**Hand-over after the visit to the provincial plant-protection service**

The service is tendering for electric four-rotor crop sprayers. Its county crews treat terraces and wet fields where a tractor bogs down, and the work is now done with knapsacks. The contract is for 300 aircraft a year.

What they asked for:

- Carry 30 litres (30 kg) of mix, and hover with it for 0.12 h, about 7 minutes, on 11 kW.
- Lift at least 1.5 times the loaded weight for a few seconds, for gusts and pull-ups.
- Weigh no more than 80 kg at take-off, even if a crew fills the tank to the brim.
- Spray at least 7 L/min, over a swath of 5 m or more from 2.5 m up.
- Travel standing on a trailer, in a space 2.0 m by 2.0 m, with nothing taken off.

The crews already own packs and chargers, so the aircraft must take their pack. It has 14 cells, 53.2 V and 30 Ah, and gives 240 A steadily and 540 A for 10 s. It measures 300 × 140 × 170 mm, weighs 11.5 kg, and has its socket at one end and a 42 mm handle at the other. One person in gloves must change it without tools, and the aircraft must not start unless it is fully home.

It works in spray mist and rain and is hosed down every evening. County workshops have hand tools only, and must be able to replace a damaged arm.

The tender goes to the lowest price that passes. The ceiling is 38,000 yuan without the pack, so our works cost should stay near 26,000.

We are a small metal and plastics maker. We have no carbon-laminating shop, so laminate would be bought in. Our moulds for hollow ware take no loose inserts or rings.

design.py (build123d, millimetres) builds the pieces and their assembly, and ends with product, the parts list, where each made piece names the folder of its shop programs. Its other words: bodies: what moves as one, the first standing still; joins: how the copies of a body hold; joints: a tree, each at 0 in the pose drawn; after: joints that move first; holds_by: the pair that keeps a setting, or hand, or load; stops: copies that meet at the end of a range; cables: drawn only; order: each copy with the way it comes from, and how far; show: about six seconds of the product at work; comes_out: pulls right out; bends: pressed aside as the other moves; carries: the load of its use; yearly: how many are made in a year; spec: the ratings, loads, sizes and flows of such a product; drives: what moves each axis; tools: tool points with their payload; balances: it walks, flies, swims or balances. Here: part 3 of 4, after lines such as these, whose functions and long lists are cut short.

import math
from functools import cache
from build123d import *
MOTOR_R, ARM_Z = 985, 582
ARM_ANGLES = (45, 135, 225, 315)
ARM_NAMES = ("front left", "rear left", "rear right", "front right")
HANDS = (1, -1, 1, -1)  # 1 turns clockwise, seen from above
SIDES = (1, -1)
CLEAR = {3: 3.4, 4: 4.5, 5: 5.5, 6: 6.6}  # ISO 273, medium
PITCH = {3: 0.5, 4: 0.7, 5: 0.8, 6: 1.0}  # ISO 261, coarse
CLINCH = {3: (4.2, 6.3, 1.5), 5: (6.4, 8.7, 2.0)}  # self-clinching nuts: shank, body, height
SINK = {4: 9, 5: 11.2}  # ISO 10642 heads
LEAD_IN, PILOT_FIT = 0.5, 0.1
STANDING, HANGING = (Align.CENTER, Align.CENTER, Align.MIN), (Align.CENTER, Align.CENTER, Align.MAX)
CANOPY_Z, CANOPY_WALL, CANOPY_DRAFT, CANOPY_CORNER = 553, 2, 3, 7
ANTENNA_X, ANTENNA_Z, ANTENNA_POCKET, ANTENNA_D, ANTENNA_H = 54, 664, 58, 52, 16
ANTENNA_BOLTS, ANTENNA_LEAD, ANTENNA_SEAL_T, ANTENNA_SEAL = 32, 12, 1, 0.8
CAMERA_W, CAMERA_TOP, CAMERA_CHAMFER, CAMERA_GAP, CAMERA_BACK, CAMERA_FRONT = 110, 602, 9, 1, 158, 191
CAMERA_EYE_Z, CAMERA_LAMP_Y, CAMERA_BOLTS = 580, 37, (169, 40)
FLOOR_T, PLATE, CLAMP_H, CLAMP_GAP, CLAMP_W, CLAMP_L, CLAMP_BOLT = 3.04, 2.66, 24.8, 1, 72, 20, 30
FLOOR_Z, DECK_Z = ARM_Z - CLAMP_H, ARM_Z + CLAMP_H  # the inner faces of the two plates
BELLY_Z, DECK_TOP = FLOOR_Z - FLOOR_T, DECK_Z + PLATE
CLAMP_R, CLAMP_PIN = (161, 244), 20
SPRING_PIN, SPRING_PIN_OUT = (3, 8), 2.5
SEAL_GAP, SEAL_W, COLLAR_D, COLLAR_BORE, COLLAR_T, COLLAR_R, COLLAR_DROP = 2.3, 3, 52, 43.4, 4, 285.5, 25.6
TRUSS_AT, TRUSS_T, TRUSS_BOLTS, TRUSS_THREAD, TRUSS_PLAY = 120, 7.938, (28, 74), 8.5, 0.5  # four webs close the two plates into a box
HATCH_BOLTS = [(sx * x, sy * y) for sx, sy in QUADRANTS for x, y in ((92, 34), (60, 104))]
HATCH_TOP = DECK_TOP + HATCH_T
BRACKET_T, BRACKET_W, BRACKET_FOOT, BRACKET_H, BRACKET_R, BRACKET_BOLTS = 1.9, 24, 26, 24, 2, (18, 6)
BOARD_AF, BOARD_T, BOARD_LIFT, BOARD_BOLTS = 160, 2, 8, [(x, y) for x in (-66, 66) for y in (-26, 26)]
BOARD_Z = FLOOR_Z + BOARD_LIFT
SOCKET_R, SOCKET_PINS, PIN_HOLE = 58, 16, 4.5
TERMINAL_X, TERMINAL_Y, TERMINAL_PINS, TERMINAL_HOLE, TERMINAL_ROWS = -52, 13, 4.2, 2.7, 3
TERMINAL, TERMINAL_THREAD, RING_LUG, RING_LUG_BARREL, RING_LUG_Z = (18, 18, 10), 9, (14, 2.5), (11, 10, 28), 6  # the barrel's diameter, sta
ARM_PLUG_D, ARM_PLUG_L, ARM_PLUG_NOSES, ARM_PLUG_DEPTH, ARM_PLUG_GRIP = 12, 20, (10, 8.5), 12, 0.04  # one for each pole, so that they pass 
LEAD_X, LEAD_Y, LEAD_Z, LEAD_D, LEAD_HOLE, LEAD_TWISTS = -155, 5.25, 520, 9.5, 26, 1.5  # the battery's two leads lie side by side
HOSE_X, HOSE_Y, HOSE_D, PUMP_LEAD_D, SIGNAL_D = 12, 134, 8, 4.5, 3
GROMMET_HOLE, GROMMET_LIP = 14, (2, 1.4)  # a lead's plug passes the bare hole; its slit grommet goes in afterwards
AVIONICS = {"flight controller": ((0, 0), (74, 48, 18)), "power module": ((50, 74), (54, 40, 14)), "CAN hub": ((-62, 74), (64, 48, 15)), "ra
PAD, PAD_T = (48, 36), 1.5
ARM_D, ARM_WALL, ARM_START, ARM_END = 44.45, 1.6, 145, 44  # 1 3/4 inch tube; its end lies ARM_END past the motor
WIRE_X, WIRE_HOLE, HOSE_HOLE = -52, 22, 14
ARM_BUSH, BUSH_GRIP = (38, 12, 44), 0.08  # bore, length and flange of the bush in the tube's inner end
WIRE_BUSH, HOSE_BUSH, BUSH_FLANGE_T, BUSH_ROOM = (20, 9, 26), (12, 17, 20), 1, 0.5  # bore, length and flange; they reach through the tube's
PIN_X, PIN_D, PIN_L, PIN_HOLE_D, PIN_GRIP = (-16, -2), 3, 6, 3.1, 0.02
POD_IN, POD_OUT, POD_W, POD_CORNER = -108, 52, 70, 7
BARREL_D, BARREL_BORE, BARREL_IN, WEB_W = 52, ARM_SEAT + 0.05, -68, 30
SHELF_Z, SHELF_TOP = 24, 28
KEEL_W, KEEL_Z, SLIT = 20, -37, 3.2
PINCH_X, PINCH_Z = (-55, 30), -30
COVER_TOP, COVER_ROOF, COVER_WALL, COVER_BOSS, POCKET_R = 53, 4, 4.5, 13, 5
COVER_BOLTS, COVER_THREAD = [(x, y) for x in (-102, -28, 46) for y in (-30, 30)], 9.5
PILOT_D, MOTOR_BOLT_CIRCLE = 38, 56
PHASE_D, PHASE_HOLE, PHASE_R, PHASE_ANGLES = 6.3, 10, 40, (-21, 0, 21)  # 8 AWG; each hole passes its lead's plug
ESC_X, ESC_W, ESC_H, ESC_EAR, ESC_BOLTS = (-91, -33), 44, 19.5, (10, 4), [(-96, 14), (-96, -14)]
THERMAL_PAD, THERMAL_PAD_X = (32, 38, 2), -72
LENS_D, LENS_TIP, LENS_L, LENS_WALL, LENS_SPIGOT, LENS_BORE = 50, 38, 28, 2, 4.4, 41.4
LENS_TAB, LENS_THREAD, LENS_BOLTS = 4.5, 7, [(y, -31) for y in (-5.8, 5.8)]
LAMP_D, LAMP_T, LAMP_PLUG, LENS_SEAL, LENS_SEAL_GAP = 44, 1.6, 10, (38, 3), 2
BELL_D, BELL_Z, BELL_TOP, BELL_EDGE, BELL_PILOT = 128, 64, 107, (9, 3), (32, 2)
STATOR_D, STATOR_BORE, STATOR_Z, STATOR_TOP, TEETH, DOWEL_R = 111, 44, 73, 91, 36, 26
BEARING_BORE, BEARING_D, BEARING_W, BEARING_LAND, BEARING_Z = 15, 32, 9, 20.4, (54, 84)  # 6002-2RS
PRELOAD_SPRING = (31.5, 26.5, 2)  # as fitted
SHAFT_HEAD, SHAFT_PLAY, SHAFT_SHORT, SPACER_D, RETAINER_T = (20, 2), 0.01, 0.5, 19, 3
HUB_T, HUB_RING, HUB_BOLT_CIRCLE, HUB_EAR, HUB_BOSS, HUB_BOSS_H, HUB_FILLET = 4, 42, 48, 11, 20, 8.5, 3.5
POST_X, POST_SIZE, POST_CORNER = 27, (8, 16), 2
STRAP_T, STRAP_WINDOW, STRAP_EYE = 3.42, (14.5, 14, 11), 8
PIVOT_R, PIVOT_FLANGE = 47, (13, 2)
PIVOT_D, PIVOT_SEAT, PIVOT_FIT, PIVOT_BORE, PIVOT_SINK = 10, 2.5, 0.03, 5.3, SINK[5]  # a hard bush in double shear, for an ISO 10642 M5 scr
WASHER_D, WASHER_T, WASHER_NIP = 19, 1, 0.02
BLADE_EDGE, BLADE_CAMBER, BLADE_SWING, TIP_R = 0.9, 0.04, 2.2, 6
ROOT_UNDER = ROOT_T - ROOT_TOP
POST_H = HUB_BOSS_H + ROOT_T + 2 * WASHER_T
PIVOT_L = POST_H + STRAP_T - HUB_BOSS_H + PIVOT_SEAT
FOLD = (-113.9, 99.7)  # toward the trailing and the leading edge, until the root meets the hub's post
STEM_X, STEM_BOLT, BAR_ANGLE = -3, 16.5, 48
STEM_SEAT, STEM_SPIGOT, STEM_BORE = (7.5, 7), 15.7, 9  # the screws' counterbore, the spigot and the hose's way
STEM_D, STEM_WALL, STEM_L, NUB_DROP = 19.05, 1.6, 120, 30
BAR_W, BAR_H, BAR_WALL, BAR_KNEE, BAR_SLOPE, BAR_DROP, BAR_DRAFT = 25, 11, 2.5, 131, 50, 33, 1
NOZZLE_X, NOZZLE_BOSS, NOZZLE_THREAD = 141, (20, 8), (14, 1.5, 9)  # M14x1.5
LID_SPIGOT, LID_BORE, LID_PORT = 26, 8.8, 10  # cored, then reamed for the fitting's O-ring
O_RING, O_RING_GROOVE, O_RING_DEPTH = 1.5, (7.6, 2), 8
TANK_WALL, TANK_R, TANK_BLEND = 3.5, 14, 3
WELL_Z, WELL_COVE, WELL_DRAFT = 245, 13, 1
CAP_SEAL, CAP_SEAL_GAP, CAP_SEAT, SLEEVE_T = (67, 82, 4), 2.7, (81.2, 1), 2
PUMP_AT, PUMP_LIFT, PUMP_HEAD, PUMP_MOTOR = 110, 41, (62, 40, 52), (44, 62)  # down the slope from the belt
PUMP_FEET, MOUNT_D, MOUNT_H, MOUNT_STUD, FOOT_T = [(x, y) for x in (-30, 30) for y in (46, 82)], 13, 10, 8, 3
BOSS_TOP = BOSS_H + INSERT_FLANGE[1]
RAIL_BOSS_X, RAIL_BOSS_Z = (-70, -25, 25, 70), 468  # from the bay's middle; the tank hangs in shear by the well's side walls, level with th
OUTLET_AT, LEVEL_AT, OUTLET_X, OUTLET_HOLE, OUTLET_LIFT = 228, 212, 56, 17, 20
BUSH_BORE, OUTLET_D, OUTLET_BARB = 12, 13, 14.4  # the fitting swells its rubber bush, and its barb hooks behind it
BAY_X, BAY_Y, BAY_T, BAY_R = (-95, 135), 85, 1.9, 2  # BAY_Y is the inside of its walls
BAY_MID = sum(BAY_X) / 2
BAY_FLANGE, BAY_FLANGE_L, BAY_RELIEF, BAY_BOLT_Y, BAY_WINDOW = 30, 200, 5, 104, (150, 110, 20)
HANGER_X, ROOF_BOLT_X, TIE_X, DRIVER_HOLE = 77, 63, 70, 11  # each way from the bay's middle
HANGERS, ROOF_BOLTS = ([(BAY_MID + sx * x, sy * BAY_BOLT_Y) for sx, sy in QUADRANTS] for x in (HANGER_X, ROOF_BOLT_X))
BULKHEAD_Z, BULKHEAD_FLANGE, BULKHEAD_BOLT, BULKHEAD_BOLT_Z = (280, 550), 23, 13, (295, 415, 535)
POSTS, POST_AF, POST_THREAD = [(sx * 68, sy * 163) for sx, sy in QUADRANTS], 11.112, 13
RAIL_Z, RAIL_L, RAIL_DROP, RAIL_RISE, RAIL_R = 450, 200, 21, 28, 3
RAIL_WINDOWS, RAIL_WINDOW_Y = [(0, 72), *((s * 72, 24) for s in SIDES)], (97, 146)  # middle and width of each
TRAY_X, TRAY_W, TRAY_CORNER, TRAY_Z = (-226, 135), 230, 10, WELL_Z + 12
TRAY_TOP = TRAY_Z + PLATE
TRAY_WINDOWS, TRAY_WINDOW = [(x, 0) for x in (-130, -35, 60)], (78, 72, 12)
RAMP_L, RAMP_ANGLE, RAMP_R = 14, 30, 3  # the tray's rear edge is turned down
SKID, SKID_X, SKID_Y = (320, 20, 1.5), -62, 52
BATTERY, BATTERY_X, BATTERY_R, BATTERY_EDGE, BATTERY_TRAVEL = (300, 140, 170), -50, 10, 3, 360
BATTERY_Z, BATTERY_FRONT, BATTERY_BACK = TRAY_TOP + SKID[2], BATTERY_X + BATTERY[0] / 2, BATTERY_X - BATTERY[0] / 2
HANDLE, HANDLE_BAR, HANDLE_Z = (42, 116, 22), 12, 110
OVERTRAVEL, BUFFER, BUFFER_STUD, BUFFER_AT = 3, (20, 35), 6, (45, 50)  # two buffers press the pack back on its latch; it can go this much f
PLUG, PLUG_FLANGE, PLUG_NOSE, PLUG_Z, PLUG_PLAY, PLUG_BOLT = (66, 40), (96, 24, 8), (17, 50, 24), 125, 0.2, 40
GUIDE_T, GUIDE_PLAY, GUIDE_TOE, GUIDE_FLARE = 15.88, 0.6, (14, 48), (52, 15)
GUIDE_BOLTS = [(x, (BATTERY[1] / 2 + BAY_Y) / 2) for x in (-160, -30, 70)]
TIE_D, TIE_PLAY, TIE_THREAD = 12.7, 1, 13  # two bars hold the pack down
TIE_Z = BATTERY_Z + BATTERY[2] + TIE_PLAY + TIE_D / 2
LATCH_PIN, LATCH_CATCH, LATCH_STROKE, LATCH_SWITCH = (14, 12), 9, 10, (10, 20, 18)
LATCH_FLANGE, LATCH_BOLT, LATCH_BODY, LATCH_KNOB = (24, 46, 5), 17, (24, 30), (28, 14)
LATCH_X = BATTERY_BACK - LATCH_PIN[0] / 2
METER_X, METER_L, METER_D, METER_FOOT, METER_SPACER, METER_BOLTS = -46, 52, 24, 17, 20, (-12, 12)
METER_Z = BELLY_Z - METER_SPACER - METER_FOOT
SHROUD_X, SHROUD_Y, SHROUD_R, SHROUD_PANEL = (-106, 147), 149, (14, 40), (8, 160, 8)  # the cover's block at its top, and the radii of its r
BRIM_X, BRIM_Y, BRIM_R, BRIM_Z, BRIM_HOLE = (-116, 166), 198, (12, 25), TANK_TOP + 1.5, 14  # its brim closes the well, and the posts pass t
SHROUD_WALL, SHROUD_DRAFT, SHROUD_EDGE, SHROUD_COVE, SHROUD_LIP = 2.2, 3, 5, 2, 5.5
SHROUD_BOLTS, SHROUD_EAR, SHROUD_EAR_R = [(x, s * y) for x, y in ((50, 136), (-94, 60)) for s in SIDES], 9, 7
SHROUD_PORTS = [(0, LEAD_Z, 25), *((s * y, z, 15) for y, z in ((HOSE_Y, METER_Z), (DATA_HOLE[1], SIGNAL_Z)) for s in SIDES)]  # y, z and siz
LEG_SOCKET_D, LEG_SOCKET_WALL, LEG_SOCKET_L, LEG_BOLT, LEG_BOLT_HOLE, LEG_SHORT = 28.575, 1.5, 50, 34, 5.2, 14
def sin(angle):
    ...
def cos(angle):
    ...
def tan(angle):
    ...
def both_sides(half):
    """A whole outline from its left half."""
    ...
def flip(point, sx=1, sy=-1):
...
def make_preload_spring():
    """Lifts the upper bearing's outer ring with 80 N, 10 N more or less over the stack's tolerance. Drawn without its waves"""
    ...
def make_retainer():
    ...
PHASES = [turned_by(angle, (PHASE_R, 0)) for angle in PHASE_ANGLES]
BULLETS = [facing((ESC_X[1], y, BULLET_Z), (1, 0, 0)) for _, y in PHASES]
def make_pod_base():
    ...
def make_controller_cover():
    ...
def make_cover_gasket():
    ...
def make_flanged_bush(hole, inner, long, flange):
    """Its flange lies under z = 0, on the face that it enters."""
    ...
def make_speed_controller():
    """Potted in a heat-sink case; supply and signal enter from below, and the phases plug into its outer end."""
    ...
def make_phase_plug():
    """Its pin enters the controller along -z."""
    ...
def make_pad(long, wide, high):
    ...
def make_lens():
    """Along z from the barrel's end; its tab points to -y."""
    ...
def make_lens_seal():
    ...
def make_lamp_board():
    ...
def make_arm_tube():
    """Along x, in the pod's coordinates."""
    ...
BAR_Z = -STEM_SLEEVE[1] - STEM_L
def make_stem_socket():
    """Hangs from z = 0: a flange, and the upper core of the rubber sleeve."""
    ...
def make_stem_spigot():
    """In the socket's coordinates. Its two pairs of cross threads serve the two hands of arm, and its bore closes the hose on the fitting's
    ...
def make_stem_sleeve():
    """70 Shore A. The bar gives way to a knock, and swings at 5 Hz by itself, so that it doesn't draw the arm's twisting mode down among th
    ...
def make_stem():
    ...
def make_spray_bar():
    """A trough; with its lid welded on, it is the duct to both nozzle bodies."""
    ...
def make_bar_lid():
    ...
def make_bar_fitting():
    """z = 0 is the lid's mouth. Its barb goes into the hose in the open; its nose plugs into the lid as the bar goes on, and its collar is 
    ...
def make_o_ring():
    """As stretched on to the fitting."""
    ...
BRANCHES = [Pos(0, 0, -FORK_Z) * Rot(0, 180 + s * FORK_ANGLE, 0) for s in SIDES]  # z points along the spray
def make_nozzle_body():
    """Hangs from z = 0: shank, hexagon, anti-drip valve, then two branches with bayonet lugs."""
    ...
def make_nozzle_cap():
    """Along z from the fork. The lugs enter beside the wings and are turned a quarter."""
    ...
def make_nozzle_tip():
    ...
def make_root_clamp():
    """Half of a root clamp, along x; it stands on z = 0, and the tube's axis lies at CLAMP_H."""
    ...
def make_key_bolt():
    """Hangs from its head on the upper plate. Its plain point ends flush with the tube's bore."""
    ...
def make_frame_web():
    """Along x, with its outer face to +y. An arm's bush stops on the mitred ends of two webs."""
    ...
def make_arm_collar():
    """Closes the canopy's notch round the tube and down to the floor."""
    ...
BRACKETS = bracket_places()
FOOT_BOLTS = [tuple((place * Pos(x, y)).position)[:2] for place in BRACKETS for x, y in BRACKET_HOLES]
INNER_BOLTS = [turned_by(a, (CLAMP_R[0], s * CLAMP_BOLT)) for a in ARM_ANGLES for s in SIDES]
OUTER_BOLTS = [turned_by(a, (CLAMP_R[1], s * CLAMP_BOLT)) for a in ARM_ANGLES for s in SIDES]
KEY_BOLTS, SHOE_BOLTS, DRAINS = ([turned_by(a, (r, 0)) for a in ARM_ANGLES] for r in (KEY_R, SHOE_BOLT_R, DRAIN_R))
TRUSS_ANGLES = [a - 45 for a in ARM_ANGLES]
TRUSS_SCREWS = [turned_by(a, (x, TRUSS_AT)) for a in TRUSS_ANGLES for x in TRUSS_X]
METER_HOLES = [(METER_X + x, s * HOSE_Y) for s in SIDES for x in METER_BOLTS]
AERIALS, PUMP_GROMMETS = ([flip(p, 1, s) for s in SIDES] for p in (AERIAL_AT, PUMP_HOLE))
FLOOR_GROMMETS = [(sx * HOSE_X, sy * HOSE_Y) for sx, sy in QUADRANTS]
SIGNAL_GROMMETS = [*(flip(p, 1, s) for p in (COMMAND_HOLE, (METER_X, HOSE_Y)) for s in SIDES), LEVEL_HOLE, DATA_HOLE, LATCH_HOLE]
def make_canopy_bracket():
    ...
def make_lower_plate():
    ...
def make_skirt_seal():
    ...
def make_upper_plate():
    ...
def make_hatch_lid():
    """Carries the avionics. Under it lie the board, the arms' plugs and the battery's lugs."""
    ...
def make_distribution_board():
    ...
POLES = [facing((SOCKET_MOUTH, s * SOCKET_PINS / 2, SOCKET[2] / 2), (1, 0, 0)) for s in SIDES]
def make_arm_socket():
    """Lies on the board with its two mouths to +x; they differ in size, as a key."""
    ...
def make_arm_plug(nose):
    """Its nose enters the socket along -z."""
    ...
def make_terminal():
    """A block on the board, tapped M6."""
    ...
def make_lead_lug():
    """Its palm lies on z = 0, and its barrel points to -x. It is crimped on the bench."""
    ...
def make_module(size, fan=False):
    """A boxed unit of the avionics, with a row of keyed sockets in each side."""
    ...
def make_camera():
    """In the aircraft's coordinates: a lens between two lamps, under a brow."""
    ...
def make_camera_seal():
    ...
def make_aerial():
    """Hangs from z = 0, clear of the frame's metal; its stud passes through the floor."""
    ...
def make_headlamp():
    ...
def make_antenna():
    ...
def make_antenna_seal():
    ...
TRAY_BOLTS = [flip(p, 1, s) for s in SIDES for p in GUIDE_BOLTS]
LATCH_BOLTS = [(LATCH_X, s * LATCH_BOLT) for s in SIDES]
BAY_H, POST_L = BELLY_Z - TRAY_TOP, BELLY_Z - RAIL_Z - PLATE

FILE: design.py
WALL_HOLES = [*((s * TIE_X, TIE_Z) for s in SIDES), *((s * (BAY_X[1] - BAY_MID - BULKHEAD_BOLT), z) for s in SIDES for z in BULKHEAD_BOLT_Z)]
WALL_WINDOW_Z = BATTERY_Z + BATTERY[2] / 2
PLUG_FACE = BATTERY_FRONT + OVERTRAVEL + PLUG_PLAY
PLUG_BOLTS, PLUG_DEPTH = [(s * PLUG_BOLT, BATTERY_Z + PLUG_Z) for s in SIDES], BAY_X[1] - BAY_T - PLUG_FACE
BUFFERS = [(s * BUFFER_AT[0], BATTERY_Z + BUFFER_AT[1]) for s in SIDES]
RAIL_IN = BAY_Y + BAY_T
RAIL_SEAT = RAIL_WALL - BOSS_TOP * cos(WELL_DRAFT), RAIL_BOSS_Z + BOSS_TOP * sin(WELL_DRAFT) - RAIL_Z  # where a boss bears on the rail
RAIL_OUT = RAIL_SEAT[0] - RAIL_SEAT[1] * tan(WELL_DRAFT)
RAIL_POSTS = [(s * (x - BAY_MID), y) for x, y in POSTS[:2] for s in SIDES]  # two serve the left side, and two the right
RAIL_DRIVER_Z = RAIL_BOSS_Z + (RAIL_WALL - BAY_Y) * tan(WELL_DRAFT)


def tray_flat(rear):
    """The tray's outline as far back as x = rear, and the openings that the laser cuts."""
    with BuildSketch() as flat:
        with Locations((rear, 0)):
            Rectangle(TRAY_X[1] - rear, TRAY_W, align=(Align.MIN, Align.CENTER))
        fillet(flat.vertices().group_by(Axis.X)[-1], TRAY_CORNER)
        with Locations(*TRAY_WINDOWS):
            RectangleRounded(*TRAY_WINDOW, mode=Mode.SUBTRACT)
        with Locations((LATCH_X, 0)):
            RectangleRounded(LATCH_PIN[0] + 2, LATCH_PIN[1] + 2, 1.5, mode=Mode.SUBTRACT)
        with Locations(*TRAY_BOLTS, *HANGERS):
            Circle(CLINCH[5][0] / 2, mode=Mode.SUBTRACT)
    return flat.sketch


def make_tray():
    with BuildPart() as tray:
        extrude(tray_flat(TRAY_X[0]), PLATE, dir=UP)
        edge = tray.faces().sort_by(Axis.X)[0]
        revolve(edge, Axis((TRAY_X[0], 0, -RAMP_R), (0, -1, 0)), RAMP_ANGLE)
        extrude(edge.rotate(Axis((TRAY_X[0], 0, -RAMP_R), (0, -1, 0)), RAMP_ANGLE), RAMP_L)
        with Locations(*((x, y, PLATE) for x, y in LATCH_BOLTS)):
            CounterSinkHole(CLEAR[4] / 2, SINK[4] / 2, PLATE, counter_sink_angle=90)
    return tray.part


def make_battery_guide():
    """The left one: a rail with a flared mouth, and a toe that stops the pack. Turned over, it is the right one."""
    inner, outer, (run, flare), (toe, reach) = BATTERY[1] / 2 + GUIDE_PLAY, BAY_Y - GUIDE_PLAY, GUIDE_FLARE, GUIDE_TOE
    mouth, stop = TRAY_X[0] + 4, BATTERY_FRONT + OVERTRAVEL
    end = stop + toe
    corners = [(mouth, inner + flare), (mouth + run, inner), (stop, inner), (stop, reach), (end, reach), (end, outer), (mouth + run, outer), (mouth, outer + flare)]
    with BuildPart() as guide:
        extrude(profile(Plane.XY, corners, radius=3), GUIDE_T, dir=UP)
        bore(CLEAR[5], GUIDE_T, *((x, y, GUIDE_T) for x, y in GUIDE_BOLTS))
    return guide.part


def channel(plane, wide, flange):
    """The section of a sheet with two flanges: its back lies along x from 0 to wide, and they rise along y."""
    with BuildSketch(plane) as section:
        Polygon((0, 0), (wide, 0), (wide, flange), (wide - BAY_T, flange), (wide - BAY_T, BAY_T), (BAY_T, BAY_T), (BAY_T, flange), (0, flange), align=None)
        fillet(section.vertices().group_by(Axis.Y)[1], BAY_R)
        fillet(section.vertices().group_by(Axis.Y)[0], BAY_R + BAY_T)
    return section.sketch


def make_bay_wall():
    """Lies on its inner face: x runs down it from the belly, y along the aircraft, and its flanges rise along z."""
    long, lift = BAY_X[1] - BAY_X[0], BAY_BOLT_Y - BAY_Y
    with BuildPart() as wall:
        extrude(channel(Plane.XZ, BAY_H, BAY_FLANGE), BAY_FLANGE_L / 2, both=True)
        with Locations((BAY_H / 2, 0, 0)):
            Box(BAY_H - 2 * BAY_RELIEF, long, BAY_T, align=STANDING)
        with BuildSketch():
            with Locations((BELLY_Z - WALL_WINDOW_Z, 0)):
                RectangleRounded(BAY_WINDOW[1], BAY_WINDOW[0], BAY_WINDOW[2])  # air for the pack
        extrude(amount=BAY_T, mode=Mode.SUBTRACT)
        bore(CLEAR[5], BAY_T, *((BELLY_Z - z, y, BAY_T) for y, z in WALL_HOLES))
        bore(DRIVER_HOLE, BAY_T, *((BELLY_Z - RAIL_DRIVER_Z, x, BAY_T) for x in RAIL_BOSS_X))
        bore(CLINCH[5][0], BAY_T, *(facing((0, s * ROOF_BOLT_X, lift), (-1, 0, 0)) for s in SIDES))
        bore(DRIVER_HOLE, BAY_T, *(facing((0, s * HANGER_X, lift), (-1, 0, 0)) for s in SIDES))
        bore(CLEAR[5], BAY_T, *(facing((BAY_H, s * HANGER_X, lift), (1, 0, 0)) for s in SIDES))
    return wall.part


def make_bulkhead():
    """Lies on its front face: x runs across the bay, y up from its lower edge, and its flanges rise along z."""
    low, high = BULKHEAD_Z
    with BuildPart() as bulkhead:
        extrude(channel(Plane.XZ, 2 * BAY_Y, BULKHEAD_FLANGE), high - low, dir=(0, 1, 0))
        bore(CLINCH[5][0], BAY_T, *((BAY_Y + y, z - low, BAY_T) for y, z in PLUG_BOLTS + BUFFERS))
        bore(CLINCH[5][0], BAY_T, *(facing((BAY_Y + s * BAY_Y, z - low, BULKHEAD_BOLT), (s, 0, 0)) for s in SIDES for z in BULKHEAD_BOLT_Z))
    return bulkhead.part


def make_bay_tie():
    with BuildPart() as tie:
        Cylinder(TIE_D / 2, 2 * BAY_Y)
        tapped(5, TIE_THREAD, *(facing((0, 0, s * BAY_Y), (0, 0, s)) for s in SIDES))
    return tie.part


def rail_openings():
    """The windows and the posts' holes in a rail's shelf."""
    near, far = RAIL_WINDOW_Y
    with BuildSketch() as openings:
        for x, wide in RAIL_WINDOWS:
            with Locations((x, (near + far) / 2)):
                RectangleRounded(wide, far - near, 5)
        with Locations(*RAIL_POSTS):
            Circle(CLEAR[5] / 2)
    return openings.sketch


def make_tank_rail():
    """The left one, with its shelf on z = 0. The tank hangs on its outer flange, the posts carry it, and its inner flange stays it to the bay."""
    t, lean, openings = PLATE, WELL_DRAFT, rail_openings()
    top = (RAIL_OUT + RAIL_RISE * sin(lean), RAIL_RISE * cos(lean))
    inside = [(RAIL_IN + t, 0), (RAIL_OUT - t * tan(45 - lean / 2), t)]
    outside = [(RAIL_IN, t), (RAIL_OUT, 0)]
    with BuildPart() as rail:
        with BuildSketch(Plane.YZ) as section:
            Polygon((RAIL_IN, -RAIL_DROP), (RAIL_IN + t, -RAIL_DROP), inside[0], outside[1], top, (top[0] - t * cos(lean), top[1] + t * sin(lean)), inside[1], outside[0], align=None)
            for corners, radius in ((inside, RAIL_R), (outside, RAIL_R + t)):
                fillet([section.vertices().sort_by_distance(corner)[0] for corner in corners], radius)
        extrude(amount=RAIL_L / 2, both=True)
        extrude(openings, t, dir=UP, mode=Mode.SUBTRACT)
        bore(CLEAR[5], t, *(facing((s * TIE_X, RAIL_IN, TIE_Z - RAIL_Z), (0, -1, 0)) for s in SIDES))
        bore(CLEAR[5], t, *(facing((x, *RAIL_SEAT), (0, cos(lean), -sin(lean))) for x in RAIL_BOSS_X))
    return rail.part


def make_tank_post():
    """It only pulls: the rails take the side loads to the bay's walls."""
    with BuildPart() as post:
        with BuildSketch():
            RegularPolygon(POST_AF / 2, 6, major_radius=False)
        extrude(amount=POST_L)
        tapped(5, POST_THREAD, (0, 0, POST_L), facing((0, 0, 0), DOWN))
    return post.part


def oblong(ends, half_width, radii, inset=0):
    """A rectangle whose rear and front corners have radii of their own."""
    with BuildSketch() as plan:
        with Locations((sum(ends) / 2, 0)):
            Rectangle(ends[1] - ends[0] - 2 * inset, 2 * (half_width - inset))
        for end, radius in zip((0, -1), radii):
            fillet(plan.vertices().group_by(Axis.X)[end], radius - inset)
    return plan.sketch


def shroud_plan(inset):
    (reach, wide, radius), front = SHROUD_PANEL, SHROUD_X[1] - inset
    with BuildSketch() as plan:
        add(oblong(SHROUD_X, SHROUD_Y, SHROUD_R, inset))
        foot = wide / 2 + reach / 2 - inset * tan(22.5)
        Polygon(*both_sides([(front, foot), (front + reach, foot - reach)]), align=None)
        fillet([v for v in plan.vertices() if v.X > front + 1], radius - inset)
        fillet([v for v in plan.vertices() if v.X > front - 0.01 and abs(abs(v.Y) - foot) < 0.01], radius + inset)
    return plan.sketch


def shroud_form(inset):
    """The cover on a base plate, as a solid: its outside at inset 0, the forming tool at the wall's thickness."""
    base, top, margin = BRIM_Z + SHROUD_WALL - inset, BELLY_Z - inset, 50
    with BuildPart() as form:
        extrude(Pos(0, 0, top) * shroud_plan(inset), top - base, dir=DOWN, taper=-SHROUD_DRAFT)
        fillet(form.edges().group_by(Axis.Z)[-1], SHROUD_EDGE - inset)
        with Locations((sum(BRIM_X) / 2, 0, base)):
            Box(BRIM_X[1] - BRIM_X[0] + 2 * margin, 2 * (BRIM_Y + margin), 15, align=HANGING)
        fillet([e for e in creases(form.part) if abs(e.center().Y) < BRIM_Y and BRIM_X[0] < e.center().X < BRIM_X[1]], SHROUD_COVE + inset)
    return form.part


def shroud_window():
    """The cover's top is cut away to a lip and four ears."""
    with BuildSketch() as window:
        add(oblong(SHROUD_X, SHROUD_Y, SHROUD_R, SHROUD_LIP))
        for x, y in SHROUD_BOLTS:
            out = (0, math.copysign(SHROUD_EAR, y)) if x > 0 else (-SHROUD_EAR, 0)
            SlotCenterPoint((x + out[0], y + out[1]), (x, y), 2 * SHROUD_EAR, mode=Mode.SUBTRACT)
        offset(amount=-SHROUD_EAR_R)
        offset(amount=SHROUD_EAR_R)
    return window.sketch


SHROUD_HOLES = [(facing((SHROUD_X[0] - 6, y, z), (-1, 0, 0)), d) for y, z, d in SHROUD_PORTS]


def make_bay_cover():
    """A plain closed block from the floor plate down to the tank, round the bay, the flowmeters and the leads."""
    outer, inner, window, brim = shroud_form(0), shroud_form(SHROUD_WALL), shroud_window(), oblong(BRIM_X, BRIM_Y, BRIM_R)
    with BuildPart() as cover:
        add(outer)
        add(inner, mode=Mode.SUBTRACT)
        extrude(Pos(0, 0, BRIM_Z) * brim, BELLY_Z - BRIM_Z, dir=UP, mode=Mode.INTERSECT)
        extrude(Pos(0, 0, BELLY_Z) * window, SHROUD_WALL, dir=DOWN, mode=Mode.SUBTRACT)
        bore(CLEAR[3], SHROUD_WALL, *((x, y, BELLY_Z) for x, y in SHROUD_BOLTS))
        bore(BRIM_HOLE, SHROUD_WALL, *((x, y, BRIM_Z + SHROUD_WALL) for x, y in POSTS))
        for place, d in SHROUD_HOLES:
            bore(d, SHROUD_R[0], place)
    return cover.part


def make_battery():
    """Its socket is in the front face, and its handle on the rear one."""
    (long, wide, high), (reach, span, deep), (nose, across, tall) = BATTERY, HANDLE, PLUG_NOSE
    with BuildPart() as pack:
        with BuildSketch():
            RectangleRounded(long, wide, BATTERY_R)
        extrude(amount=high)
        chamfer(pack.edges().filter_by(Plane.XY), BATTERY_EDGE)
        with BuildSketch(Plane.XY.offset(HANDLE_Z)):
            with Locations((-long / 2, 0)):
                RectangleRounded(2 * reach, span, 16)
                RectangleRounded(2 * (reach - HANDLE_BAR), span - 2 * HANDLE_BAR, 6, mode=Mode.SUBTRACT)
        extrude(amount=deep / 2, both=True)
        with Locations((long / 2, 0, PLUG_Z)):
            Box(2 * (nose + 1), across + PLUG_PLAY, tall + PLUG_PLAY, mode=Mode.SUBTRACT)
    return pack.part


def make_battery_plug():
    """z = 0 is the face toward the pack. Its tapered nose finds the socket, and its contacts float, so that they follow the pack."""
    (wide, high), (nose, across, tall) = PLUG, PLUG_NOSE
    with BuildPart() as plug:
        with BuildSketch():
            RectangleRounded(wide, high, 5)
        extrude(amount=PLUG_DEPTH)
        with BuildSketch(Plane.XY.offset(PLUG_DEPTH)):
            RectangleRounded(*PLUG_FLANGE[:2], 5)
        extrude(amount=-PLUG_FLANGE[2])
        Box(across, tall, nose, align=HANGING)
        chamfer(plug.edges().group_by(Axis.Z)[0], 3)
        bore(CLEAR[5], PLUG_FLANGE[2], *((s * PLUG_BOLT, 0, PLUG_DEPTH) for s in SIDES))
    return plug.part

def make_battery_buffer():
    """Drawn at its free length: the latched pack squeezes it by 2 mm."""
    with BuildPart() as buffer:
        Cylinder(BUFFER[0] / 2, BUFFER[1], align=STANDING)
        fillet(buffer.edges().sort_by(Axis.Z)[-1], 3)
        Cylinder(2.5, BUFFER_STUD, align=HANGING)
    return buffer.part


def make_latch_body():
    """Hangs from the tray's underside, z = 0. The switch on its side closes only when the pin is fully up. Its spring is left out"""
    (long, wide, thick), (d, deep) = LATCH_FLANGE, LATCH_BODY
    with BuildPart() as body:
        with BuildSketch():
            RectangleRounded(long, wide, 6)
        extrude(amount=-thick)
        Cylinder(d / 2 - 0.5, deep, align=HANGING)
        with Locations((0, -LATCH_SWITCH[1] / 2, -deep)):
            Box(*LATCH_SWITCH, align=STANDING)
        Box(LATCH_PIN[0] + 0.2, LATCH_PIN[1] + 0.2, LATCH_STROKE + 12, align=HANGING, mode=Mode.SUBTRACT)
        bore(6.2, deep, (0, 0, 0))
        bore(4, thick, *((0, s * LATCH_BOLT, 0) for s in SIDES))
    return body.part


def make_latch_pin():
    """The pack presses it down by its ramp on the way in, and it springs up behind; the knob draws it back."""
    (long, wide), (knob, high), deep, top = LATCH_PIN, LATCH_KNOB, LATCH_BODY[1], BATTERY_Z - TRAY_Z + LATCH_CATCH
    with BuildPart() as pin:
        side = [(long / 2, -12), (long / 2, top), (long / 2 - 1, top), (-long / 2, top - LATCH_CATCH - 0.5), (-long / 2, -12)]
        extrude(profile(Plane.XZ, side), wide / 2, both=True)
        spin((0, -12), (3, -12), (3, -deep), (7, -deep), (7, 6 - deep - high), (knob / 2, 4 - deep - high), (knob / 2, -deep - high), (0, -deep - high))
    return pin.part


def make_flowmeter():
    """Along x, with push-in ports of 12 mm; it hangs by its foot."""
    with BuildPart() as meter:
        with Locations(Rot(0, 90, 0)):
            Cylinder(METER_D / 2 - 2.5, METER_L)
        with Locations((0, 0, METER_FOOT)):
            Box(METER_L - 18, METER_D, METER_FOOT + 14, align=HANGING)
        bore(8, METER_L, facing((METER_L / 2, 0, 0), (1, 0, 0)))
        bore(12, 10, *(facing((s * METER_L / 2, 0, 0), (s, 0, 0)) for s in SIDES))
        bore(3, 9, *((x, 0, METER_FOOT) for x in METER_BOLTS))
    return meter.part


def make_hose_tee():
    """Its stem plugs into the flowmeter; two 8 mm push-in ports point up."""
    stem = -(METER_X + METER_L / 2) + 10
    with BuildPart() as tee:
        with Locations(facing((HOSE_X + 8, 0, 0), (1, 0, 0))):
            Cylinder(6, HOSE_X + 8 + stem, align=HANGING)
        with Locations((0, 0, -7)), GridLocations(2 * HOSE_X, 0, 2, 1):
            Cylinder(6.5, 26, align=STANDING)
        bore(8, HOSE_X + 4.5 + stem, facing((HOSE_X + 4.5, 0, 0), (1, 0, 0)))
        bore(6, 19, *((s * HOSE_X, 0, 19) for s in SIDES))
    return tee.part


# ================================================================ Standard parts


def key_socket(across, top, depth):
    with BuildSketch(Plane.XY.offset(top)) as key:
        RegularPolygon(across / 2, 6, major_radius=False)
    extrude(key.sketch, -depth, mode=Mode.SUBTRACT)


def shank(d, length):
    return [(d / 2, 0), (d / 2, 0.12 * d - length), (0.38 * d, -length), (0, -length)]


def make_cap_screw(d, length):
    """ISO 4762"""
    head, key = {3: (5.5, 2.5), 4: (7, 3), 5: (8.5, 4)}[d]
    with BuildPart() as screw:
        spin((0, d), (0.45 * head, d), (head / 2, 0.9 * d), (head / 2, 0), *shank(d, length))
        key_socket(key, d, 0.55 * d)
    return screw.part


def make_button_screw(d, length):
    """ISO 7380"""
    head, key, high = {3: 5.7, 4: 7.6, 5: 9.5, 6: 10.5}[d], {3: 2, 4: 2.5, 5: 3, 6: 4}[d], 0.55 * d
    with BuildPart() as screw:
        spin((0, high), (0.25 * head, high), (0.45 * head, 0.4 * high), (head / 2, 0.15 * high), (head / 2, 0), *shank(d, length))
        key_socket(key, high, 0.6 * high)
    return screw.part


def make_countersunk_screw(d, length):
    """ISO 10642"""
    key, deep = {4: (2.5, 1.5), 5: (3, 1.9)}[d]
    with BuildPart() as screw:
        spin((0, 0), (SINK[d] / 2, 0), (d / 2, (d - SINK[d]) / 2), *shank(d, length)[1:])
        key_socket(key, 0, deep)
    return screw.part


def make_thin_nut():
    """ISO 4035 M6"""
    with BuildPart() as nut:
        with BuildSketch():
            RegularPolygon(5, 6, major_radius=False)
        extrude(amount=3)
        bore(6, 3, (0, 0, 3))
    return nut.part


def make_lock_nut():
    """ISO 7040 M5"""
    with BuildPart() as nut:
        with BuildSketch():
            RegularPolygon(4, 6, major_radius=False)
        extrude(amount=4.7)
        Cylinder(3.7, 6.2, align=STANDING)
        bore(5, 6.2, (0, 0, 6.2))
    return nut.part


def make_clinch_nut(d):
    neck, body, high = CLINCH[d]
    with BuildPart() as nut:
        spin((d / 2, -0.9), (neck / 2, -0.9), (neck / 2, 0), (body / 2, 0), (body / 2, high), (d / 2, high))
    return nut.part


# ================================================================ Places

ROOTS = [Rot(0, 0, angle) for angle in ARM_ANGLES]
PODS = [root * Pos(MOTOR_R, 0, ARM_Z) for root in ROOTS]
HUBS = [pod * Pos(0, 0, BELL_TOP) * Rot(0, 0, 90) for pod in PODS]
PIVOTS = [hub * Rot(0, 0, 90 - 90 * s) * Pos(PIVOT_R, 0, HUB_BOSS_H) for hub in HUBS for s in SIDES]
BLADES = [pivot * Pos(0, 0, WASHER_T + ROOT_UNDER) * Rot(0, 0, -s * BLADE_SWING) for pivot, s in zip(PIVOTS, SIDES * 4)]
LENSES = [pod * Plane((POD_OUT, 0, 0), x_dir=(0, 1, 0), z_dir=(1, 0, 0)).location for pod in PODS]
STEM_SOCKETS = [pod * Pos(STEM_X, 0, KEEL_Z) for pod in PODS]
BARS = [socket * Rot(0, 0, hand * BAR_ANGLE) * Pos(0, 0, BAR_Z) for socket, hand in zip(STEM_SOCKETS, HANDS)]
NOZZLES = [bar * Rot(0, 0, 90 - 90 * s) * Pos(NOZZLE_X, 0, -BAR_DROP - NOZZLE_BOSS[1]) for bar in BARS for s in SIDES]
TIPS = [nozzle * branch for nozzle in NOZZLES for branch in BRANCHES]
CAPS = [neck * Pos(0, 0, CAP_SEAL_GAP) for neck in NECKS]
ELBOWS, NIPPLES = ([pump * Pos(end * s * (PUMP_HEAD[0] / 2 + 12), 2, PUMP_LIFT) * Rot(0, end * s * 90, 0) for pump, s in zip(PUMPS, SIDES)] for end in SIDES)
BRACKET_NUTS = [wall.location * Pos(0, 0, -CANOPY_WALL - BRACKET_T) * Rot(180, 0, 0) for wall in canopy_screws()]
BOARD_TOP, ANTENNA_FOOT = BOARD_Z + BOARD_T, ANTENNA_Z + ANTENNA_SEAL
COLLAR = Plane((COLLAR_R, 0, ARM_Z), x_dir=(0, 1, 0), z_dir=(cos(CANOPY_DRAFT), 0, sin(CANOPY_DRAFT))).location
BAY_WALLS = [Plane((BAY_MID, s * BAY_Y, BELLY_Z), x_dir=DOWN, z_dir=(0, s, 0)).location for s in SIDES]
BULKHEAD = Plane((BAY_X[1], BAY_Y, BULKHEAD_Z[0]), x_dir=(0, -1, 0), z_dir=(-1, 0, 0)).location
BULKHEAD_BOLTS = [facing((BAY_X[1] - BULKHEAD_BOLT, s * BAY_Y, z), (0, s, 0)) for s in SIDES for z in BULKHEAD_BOLT_Z]
TIES = [facing((BAY_MID + s * TIE_X, 0, TIE_Z), (0, 1, 0)) for s in SIDES]
BATTERY_PLUG = Plane((PLUG_FACE, 0, BATTERY_Z + PLUG_Z), x_dir=(0, 1, 0), z_dir=(1, 0, 0)).location
RAILS = [Pos(BAY_MID, 0, RAIL_Z) * Rot(0, 0, 90 - 90 * s) for s in SIDES]
TERMINALS = [(TERMINAL_X, s * TERMINAL_Y) for s in SIDES]
LATCH = Pos(LATCH_X, 0, TRAY_Z)
OVER = Rot(180, 0, 0)
CLAMPS = [root * Pos(r, 0, ARM_Z) * turn * Pos(0, 0, -CLAMP_H) for turn in (Pos(), OVER) for root in ROOTS for r in CLAMP_R]


def at_height(z, points, turn=Pos()):
    return [Pos(x, y, z) * turn for x, y in points]


def within(frames, places):
    return [frame * place for frame in frames for place in places]


def copies(piece, places):
    return [piece.moved(place) for place in places]


def module_place(name, lift=PAD_T):
    return Pos(*AVIONICS[name][0], HATCH_TOP + lift)


if __name__ == "__main__":
    m3x6, m3x8, m4x12, m5x8 = make_button_screw(3, 6), make_button_screw(3, 8), make_cap_screw(4, 12), make_button_screw(5, 8)
    m5x10, m5x12 = make_button_screw(5, 10), make_button_screw(5, 12)
    assembly = Compound(children=[
        Pos(0, 0, BELLY_Z) * make_lower_plate(),  # Lower plate-1
        Pos(0, 0, DECK_Z) * make_upper_plate(),  # Upper plate-1
        Pos(0, 0, BELLY_Z) * make_skirt_seal(),  # Skirt seal-1
        *copies(make_root_clamp(), CLAMPS),  # Root clamp
        *copies(make_ring(SPRING_PIN[0], 1.8, SPRING_PIN[1]), within(CLAMPS, [Pos(0, s * CLAMP_PIN, -SPRING_PIN_OUT) for s in SIDES])),  # Clamp pin
        *copies(make_cap_screw(5, 60), at_height(DECK_TOP, INNER_BOLTS + OUTER_BOLTS)),  # Frame bolt
        *copies(make_clinch_nut(5), at_height(BELLY_Z, INNER_BOLTS, OVER) + at_height(FLOOR_Z, SHOE_BOLTS) + at_height(DECK_Z, KEY_BOLTS, OVER)),  # Frame nut
        *copies(make_frame_web(), [Rot(0, 0, angle) * Pos(0, TRUSS_AT, FLOOR_Z) for angle in TRUSS_ANGLES]),  # Frame web
        *copies(make_button_screw(4, 10), at_height(BELLY_Z, TRUSS_SCREWS, OVER) + at_height(DECK_TOP, TRUSS_SCREWS)),  # Web screw
        Pos(0, 0, DECK_TOP) * make_hatch_lid(),  # Hatch lid-1
        *copies(make_clinch_nut(3), at_height(DECK_Z, HATCH_BOLTS, OVER)),  # Hatch nut
        *copies(m3x6, at_height(HATCH_TOP, HATCH_BOLTS)),  # Hatch screw
        *copies(make_key_bolt(), at_height(DECK_TOP, KEY_BOLTS)),  # Key bolt
        *copies(make_grommet(GROMMET_HOLE, HOSE_D, FLOOR_T), at_height(FLOOR_Z, FLOOR_GROMMETS)),  # Floor grommet
        *copies(make_grommet(GROMMET_HOLE, PUMP_LEAD_D, FLOOR_T), at_height(FLOOR_Z, PUMP_GROMMETS)),  # Pump lead grommet
        *copies(make_grommet(GROMMET_HOLE, SIGNAL_D, FLOOR_T), at_height(FLOOR_Z, SIGNAL_GROMMETS)),  # Signal grommet
        Pos(LEAD_X, 0, FLOOR_Z) * make_grommet(LEAD_HOLE, LEAD_D, FLOOR_T, (LEAD_Y, -LEAD_Y)),  # Lead grip-1
        *copies(make_aerial(), at_height(BELLY_Z, AERIALS)),  # Radio aerial
        *copies(make_thin_nut(), at_height(FLOOR_Z, AERIALS)),  # Aerial nut
        *copies(make_canopy_bracket(), BRACKETS),  # Canopy bracket
        *copies(m3x8, at_height(FLOOR_Z + BRACKET_T, FOOT_BOLTS)),  # Bracket screw
        *copies(make_clinch_nut(3), BRACKET_NUTS + at_height(BELLY_Z, FOOT_BOLTS, OVER)),  # Bracket nut
        Pos() * make_canopy(),  # Canopy-1
        *copies(m3x6, [wall.location for wall in canopy_screws()]),  # Canopy screw
        Pos(ANTENNA_X, 0, ANTENNA_FOOT) * make_antenna(),  # Antenna-1
        Pos(ANTENNA_X, 0, ANTENNA_Z) * make_antenna_seal(),  # Antenna seal-1
        *copies(m3x8, at_height(ANTENNA_Z - CANOPY_WALL, [(ANTENNA_X, s * ANTENNA_BOLTS / 2) for s in SIDES], OVER)),  # Antenna screw
        Pos() * make_camera(),  # Camera-1
        Pos() * make_camera_seal(),  # Camera seal-1
        *copies(make_headlamp(), [facing((CAMERA_FRONT - 1, s * CAMERA_LAMP_Y, CAMERA_EYE_Z), (1, 0, 0)) for s in SIDES]),  # Headlamp
        *copies(m3x8, at_height(BELLY_Z, [flip(CAMERA_BOLTS, 1, s) for s in SIDES], OVER)),  # Camera screw
        Pos(0, 0, BOARD_Z) * make_distribution_board(),  # Distribution board-1
        *copies(make_ring(6, 3, BOARD_LIFT), at_height(FLOOR_Z, BOARD_BOLTS)),  # Board standoff
        *copies(m3x6, at_height(BELLY_Z, BOARD_BOLTS, OVER) + at_height(BOARD_TOP, BOARD_BOLTS)),  # Board screw
        *copies(make_arm_socket(), within(ROOTS, [Pos(SOCKET_R, 0, BOARD_TOP)])),  # Arm socket
        *copies(make_arm_plug(ARM_PLUG_NOSES[0]), within(ROOTS, [Pos(SOCKET_R, 0, BOARD_TOP) * POLES[0]])),  # Arm plug
        *copies(make_arm_plug(ARM_PLUG_NOSES[1]), within(ROOTS, [Pos(SOCKET_R, 0, BOARD_TOP) * POLES[1]])),  # Arm return plug
        *copies(make_terminal(), at_height(BOARD_TOP, TERMINALS)),  # Battery terminal
        *copies(make_lead_lug(), at_height(BOARD_TOP + TERMINAL[2], TERMINALS)),  # Lead lug
        *copies(make_button_screw(6, 10), at_height(BOARD_TOP + TERMINAL[2] + RING_LUG[1], TERMINALS)),  # Lug screw
        *copies(make_pad(*PAD, PAD_T), [module_place(name, 0) for name in AVIONICS]),  # Damping pad
        module_place("flight controller") * make_module(AVIONICS["flight controller"][1]),  # Flight controller-1
        module_place("power module") * make_module(AVIONICS["power module"][1]),  # Power module-1
        module_place("CAN hub") * make_module(AVIONICS["CAN hub"][1]),  # CAN hub-1
        module_place("radio") * make_module(AVIONICS["radio"][1], fan=True),  # Radio-1
        *copies(make_landing_loop(), LOOPS),  # Landing loop
        *copies(make_leg_socket(), LEG_SOCKETS),  # Leg socket
        *copies(make_leg_shoe(), within(ROOTS, [Pos(0, 0, SHOE_Z)])),  # Leg shoe
        *copies(m5x10, at_height(SHOE_Z, SHOE_BOLTS, OVER)),  # Shoe screw
        *copies(make_button_screw(5, 35), within(LEG_SOCKETS, [facing((0, LEG_SOCKET_D / 2, LEG_BOLT), (0, 1, 0))])),  # Leg bolt
        *copies(make_lock_nut(), within(LEG_SOCKETS, [facing((0, -LEG_SOCKET_D / 2, LEG_BOLT), (0, -1, 0))])),  # Leg nut
        Pos() * make_tank(),  # Tank-1
        *copies(make_tank_boss(), TANK_NUTS),  # Tank boss
        *copies(make_tank_nut(), TANK_NUTS),  # Tank nut
        *copies(make_tank_cap(), CAPS),  # Tank cap
        *copies(make_cap_seal(), within(CAPS[:2], [OVER])),  # Cap seal
        CAPS[2] * OVER * make_drain_seal(),  # Drain seal-1
        *copies(make_strainer(), NECKS[:2]),  # Filler strainer
        *copies(make_vent_valve(), CAPS[:2]),  # Vent valve
        *copies(make_grommet(OUTLET_HOLE, BUSH_BORE, TANK_WALL), [*OUTLETS, LEVEL_PORT]),  # Tank bush
        *copies(make_outlet(), OUTLETS),  # Tank outlet
        LEVEL_PORT * make_level_sensor(),  # Level sensor-1
        *copies(make_rubber_mount(), within(PUMP_NUTS, [Pos(0, 0, BOSS_TOP)])),  # Pump mount
        *copies(make_pump(), PUMPS),  # Pump
        *copies(m5x8, within(PUMP_NUTS, [Pos(0, 0, FOOT_Z + FOOT_T)])),  # Pump screw
        *copies(make_pump_elbow(), ELBOWS),  # Pump elbow
        *copies(make_pump_nipple(), NIPPLES),  # Pump nipple
        Pos(0, 0, TRAY_Z) * make_tray(),  # Tray-1
        *copies(make_pad(*SKID), [Pos(SKID_X, s * SKID_Y, TRAY_TOP) for s in SIDES]),  # Battery skid
        *copies(make_battery_guide(), [Pos(0, 0, TRAY_TOP), Pos(0, 0, TRAY_TOP + GUIDE_T) * OVER]),  # Battery guide
        *copies(make_clinch_nut(5), at_height(TRAY_Z, TRAY_BOLTS + HANGERS, OVER)),  # Tray nut
        *copies(make_button_screw(5, 25), at_height(TRAY_TOP + GUIDE_T, TRAY_BOLTS)),  # Tray screw
        LATCH * make_latch_body(),  # Latch body-1
        LATCH * make_latch_pin(),  # Latch pin-1
        *copies(make_countersunk_screw(4, 8), at_height(TRAY_TOP, LATCH_BOLTS)),  # Latch screw
        *copies(make_bay_wall(), BAY_WALLS),  # Bay wall
        BULKHEAD * make_bulkhead(),  # Bulkhead-1
        *copies(make_bay_tie(), TIES),  # Bay tie
        *copies(make_clinch_nut(5), at_height(BELLY_Z - BAY_T, ROOF_BOLTS, OVER) + within(BULKHEAD_BOLTS, [Pos(0, 0, -BAY_T) * OVER])),  # Bay nut
        *copies(make_clinch_nut(5), [facing((BAY_X[1], y, z), (1, 0, 0)) for y, z in PLUG_BOLTS + BUFFERS]),  # Bulkhead nut
        *copies(m5x8, at_height(FLOOR_Z, ROOF_BOLTS) + within(BULKHEAD_BOLTS, [Pos(0, 0, BAY_T)])),  # Bay screw
        *copies(make_tank_rail(), RAILS),  # Tank rail
        *copies(m5x10, within(RAIL_NUTS, [Pos(0, 0, BOSS_TOP + PLATE)])),  # Rail screw
        *copies(make_button_screw(5, 16), within(TIES, [turn * Pos(0, 0, RAIL_IN + PLATE) for turn in (Pos(), OVER)])),  # Tie screw
        *copies(m5x8, at_height(TRAY_TOP + BAY_T, HANGERS)),  # Hanger screw
        *copies(make_tank_post(), at_height(RAIL_Z + PLATE, POSTS)),  # Tank post
        *copies(m5x12, at_height(FLOOR_Z, POSTS) + at_height(RAIL_Z, POSTS, OVER)),  # Post screw
        *copies(make_flowmeter(), [Pos(METER_X, s * HOSE_Y, METER_Z) for s in SIDES]),  # Flowmeter
        *copies(make_ring(6, 3.2, METER_SPACER), at_height(BELLY_Z - METER_SPACER, METER_HOLES)),  # Flowmeter spacer
        *copies(make_cap_screw(3, 30), at_height(FLOOR_Z, METER_HOLES)),  # Flowmeter screw
        *copies(make_hose_tee(), [Pos(0, s * HOSE_Y, METER_Z) for s in SIDES]),  # Hose tee
        Pos() * make_bay_cover(),  # Bay cover-1
        *copies(m3x8, at_height(BELLY_Z - SHROUD_WALL, SHROUD_BOLTS, OVER)),  # Bay cover screw
        *copies(make_clinch_nut(3), at_height(FLOOR_Z, SHROUD_BOLTS)),  # Bay cover nut
        Pos(BATTERY_X, 0, BATTERY_Z) * make_battery(),  # Battery-1
        BATTERY_PLUG * make_battery_plug(),  # Battery plug-1

        *copies(make_cap_screw(5, 12), [facing((BAY_X[1] - BAY_T - PLUG_FLANGE[2], y, z), (-1, 0, 0)) for y, z in PLUG_BOLTS]),  # Plug screw
        *copies(make_battery_buffer(), [facing((BAY_X[1] - BAY_T, y, z), (-1, 0, 0)) for y, z in BUFFERS]),  # Battery buffer
        *copies(make_arm_tube(), PODS),  # Arm tube
        *copies(make_flanged_bush(ARM_D - 2 * ARM_WALL + PILOT_FIT + BUSH_GRIP, *ARM_BUSH), within(ROOTS, [facing((ARM_START, 0, ARM_Z), (1, 0, 0))])),  # Arm bush
        *copies(make_arm_collar(), within(ROOTS, [COLLAR])),  # Arm collar
        *copies(make_pod_base(), PODS),  # Pod base
        *copies(make_button_screw(5, 20), within(PODS, [facing((x, KEEL_W / 2, PINCH_Z), (0, 1, 0)) for x in PINCH_X])),  # Pinch screw
        *copies(make_ring(PIN_D, 0, PIN_L), within(PODS, [facing((x, s * BARREL_D / 2, 0), (0, -s, 0)) for x in PIN_X for s in SIDES])),  # Locating pin
        *copies(make_flanged_bush(WIRE_HOLE, *WIRE_BUSH), within(PODS, [Pos(WIRE_X, 0, SHELF_TOP) * OVER])),  # Cable bush
        *copies(make_flanged_bush(HOSE_HOLE, *HOSE_BUSH), STEM_SOCKETS),  # Hose bush
        *copies(make_speed_controller(), PODS),  # Speed controller
        *copies(m3x8, within(PODS, at_height(SHELF_TOP + ESC_EAR[1], ESC_BOLTS))),  # Controller screw
        *copies(make_pad(*THERMAL_PAD), within(PODS, [Pos(THERMAL_PAD_X, 0, SHELF_TOP + ESC_H)])),  # Thermal pad
        *copies(make_cover_gasket(), within(PODS, [Pos(0, 0, SHELF_TOP)])),  # Cover gasket
        *copies(make_controller_cover(), PODS),  # Controller cover
        *copies(m4x12, within(PODS, at_height(SHELF_Z, COVER_BOLTS, OVER))),  # Cover screw
        *copies(make_grommet(PHASE_HOLE, PHASE_D, COVER_ROOF), within(PODS, at_height(COVER_TOP - COVER_ROOF, PHASES, OVER))),  # Phase grommet
        *copies(make_phase_plug(), within(PODS, BULLETS)),  # Phase plug
        *copies(make_stator_carrier(), PODS),  # Stator carrier
        *copies(make_cap_screw(5, 12), within(PODS, at_height(COVER_TOP - COVER_ROOF, on_circle(MOTOR_BOLT_CIRCLE, 4), OVER))),  # Motor screw
        *copies(make_ring(PIN_D, 0, 10), within(PODS, [Pos(DOWEL_R, 0, STATOR_Z - 4)])),  # Stator dowel
        *copies(make_stator(), PODS),  # Stator
        *copies(make_ring(BEARING_D, BEARING_LAND + 0.2, BEARING_W), within(PODS, [Pos(0, 0, z) for z in BEARING_Z])),  # Bearing outer ring
        *copies(make_ring(BEARING_LAND, BEARING_BORE, BEARING_W), within(PODS, [Pos(0, 0, z) for z in BEARING_Z])),  # Bearing inner ring
        *copies(make_bearing_spacer(), within(PODS, [Pos(0, 0, BEARING_Z[0] + BEARING_W)])),  # Bearing spacer
        *copies(make_preload_spring(), within(PODS, [Pos(0, 0, BEARING_Z[1] - PRELOAD_SPRING[2])])),  # Bearing spring
        *copies(make_shaft(), PODS),  # Motor shaft
        *copies(make_retainer(), within(PODS, [Pos(0, 0, BEARING_Z[0] - RETAINER_T)])),  # Retainer
        *copies(make_button_screw(6, 16), within(PODS, [Pos(0, 0, BEARING_Z[0] - RETAINER_T) * OVER])),  # Retainer screw
        *copies(make_bell(), PODS),  # Motor bell
        *copies(make_magnet_ring(), PODS),  # Magnet ring
        *copies(make_balance_putty(), PODS),  # Balance putty
        *copies(make_hub(), HUBS),  # Propeller hub
        *copies(m4x12, within(HUBS, at_height(HUB_T, on_circle(HUB_BOLT_CIRCLE, 4)))),  # Hub screw
        *copies(make_hub_strap(), within(HUBS, [Pos(0, 0, POST_H)])),  # Hub strap
        *copies(make_button_screw(3, 10), within(HUBS, [Pos(s * POST_X, 0, POST_H + STRAP_T) for s in SIDES])),  # Strap screw
        *copies(make_pivot_bush(), within(PIVOTS, [Pos(0, 0, PIVOT_L - PIVOT_SEAT)])),  # Pivot bush
        *copies(make_countersunk_screw(5, 30), within(PIVOTS, [Pos(0, 0, PIVOT_L - PIVOT_SEAT + PIVOT_FLANGE[1])])),  # Pivot screw
        *copies(make_friction_washer(), within(PIVOTS, [Pos(), Pos(0, 0, POST_H - HUB_BOSS_H) * OVER])),  # Friction washer
        *copies(make_blade_cw(), BLADES[0:2] + BLADES[4:6]),  # Blade CW
        *copies(make_blade_ccw(), BLADES[2:4] + BLADES[6:8]),  # Blade CCW
        *copies(make_blade_bearing(), within(BLADES, [Pos(0, 0, -ROOT_UNDER)])),  # Blade bearing
        *copies(make_lamp_board(), within(LENSES, [Pos(0, 0, -LENS_SPIGOT - LENS_SEAL_GAP - LAMP_T)])),  # Lamp board
        *copies(make_lens_seal(), within(LENSES, [Pos(0, 0, -LENS_SPIGOT - LENS_SEAL_GAP)])),  # Lens seal
        *copies(make_lens(), LENSES),  # Lens
        *copies(make_button_screw(3, 10), within(LENSES, at_height(LENS_TAB, LENS_BOLTS))),  # Lens screw
        *copies(make_stem_socket(), STEM_SOCKETS),  # Stem socket
        *copies(make_stem_sleeve(), STEM_SOCKETS),  # Stem sleeve
        *copies(make_stem_spigot(), STEM_SOCKETS),  # Stem spigot
        *copies(make_cap_screw(4, 16), within(STEM_SOCKETS, [Pos(s * STEM_BOLT, 0, -STEM_SEAT[1]) * OVER for s in SIDES])),  # Socket screw
        *copies(make_stem(), BARS),  # Stem
        *copies(make_cap_screw(3, 5), within(BARS, [facing((STEM_D / 2, 0, STEM_L - NUB_DROP), (1, 0, 0))])),  # Stem screw
        *copies(make_button_screw(3, 5), within(BARS, [facing((-STEM_D / 2, 0, STEM_L - NUB_DROP), (-1, 0, 0))])),  # Bar screw
        *copies(make_spray_bar(), BARS),  # Spray bar
        *copies(make_bar_lid(), BARS),  # Bar lid
        *copies(make_bar_fitting(), within(BARS, [Pos(0, 0, LID_SPIGOT)])),  # Bar fitting
        *copies(make_o_ring(), within(BARS, [Pos(0, 0, LID_SPIGOT - O_RING_DEPTH)])),  # Fitting seal
        *copies(make_nozzle_body(), NOZZLES),  # Nozzle body
        *copies(make_nozzle_tip(), TIPS),  # Nozzle tip
        *copies(make_nozzle_cap(), TIPS),  # Nozzle cap
    ])

# ================================================================ Product


def point(place, at=(0, 0, 0)):
    return [round(v, 3) for v in (place * Pos(*at)).position]


def heading(place, way=UP):
    return [round(b - a, 5) for a, b in zip(place.position, (place * Pos(*way)).position)]


def each(name, count, first=1):
    return [f"{name}-{n}" for n in range(first, first + count)]


def of(name, k, count=1):
    """The copies that belong to the k-th of several like groups."""
    return each(name, count, k * count + 1)


def pairs(first, second, count, how, per=1):
    """Joins each copy of the first to the copy of the second that it belongs to."""
    return [[f"{first}-{n + 1}", f"{second}-{n // per + 1}", how] for n in range(count)]


def made(folder, material, finish, **more):
    return {"folder": folder, "material": material, "finish": finish, **more}


def bought(name, finish, material, grams, **more):
    return {"bought": name, "finish": finish, "material": material, "grams": grams, **more}


def screw(name, finish="blackened steel"):
    return {"bought": name, "finish": finish}


def thread(male, d, start, end, pitch=None):
    return {"male": male, "d": d, "pitch": pitch or PITCH[d], "from": list(start), "to": list(end)}


def blade_name(n):
    k = n // 2
    return f"Blade {'CW' if HANDS[k] > 0 else 'CCW'}-{k // 2 * 2 + n % 2 + 1}"


def blade_joint(n):
    return f"{ARM_NAMES[n // 2]} blade {n % 2 + 1}"


def fold_range(n):
    swung = HANDS[n // 2] * SIDES[n % 2] * BLADE_SWING
    return [round(end - swung, 1) for end in FOLD]


def cable(d, finish, *corners):
    """Straight runs between the corners, bent at a little over three diameters."""
    corners, through = [Vector(*c) for c in corners], []
    ways = [(b - a).normalized() for a, b in zip(corners, corners[1:])]
    stops = [(corners[0], ways[0])]
    for corner, before, after in zip(corners[1:], ways, ways[1:]):
        reach = max(3.1 * d * tan(before.get_angle(after) / 2), d)
        stops += [(corner - before * reach, before), (corner + after * reach, after)]
    for at, way in [*stops, (corners[-1], ways[-1])]:
        through.append(["frame", [round(v, 2) for v in at], [round(v, 4) for v in way]])
    return {"d": d, "finish": finish, "through": through}


RED, BLACK, CLEAR_HOSE = "red rubber", "black rubber", "#d9d4e8 plastic"
WIRING_Z = HATCH_TOP + PAD_T + 8
HUB_X, HUB_Y = AVIONICS["CAN hub"][0]
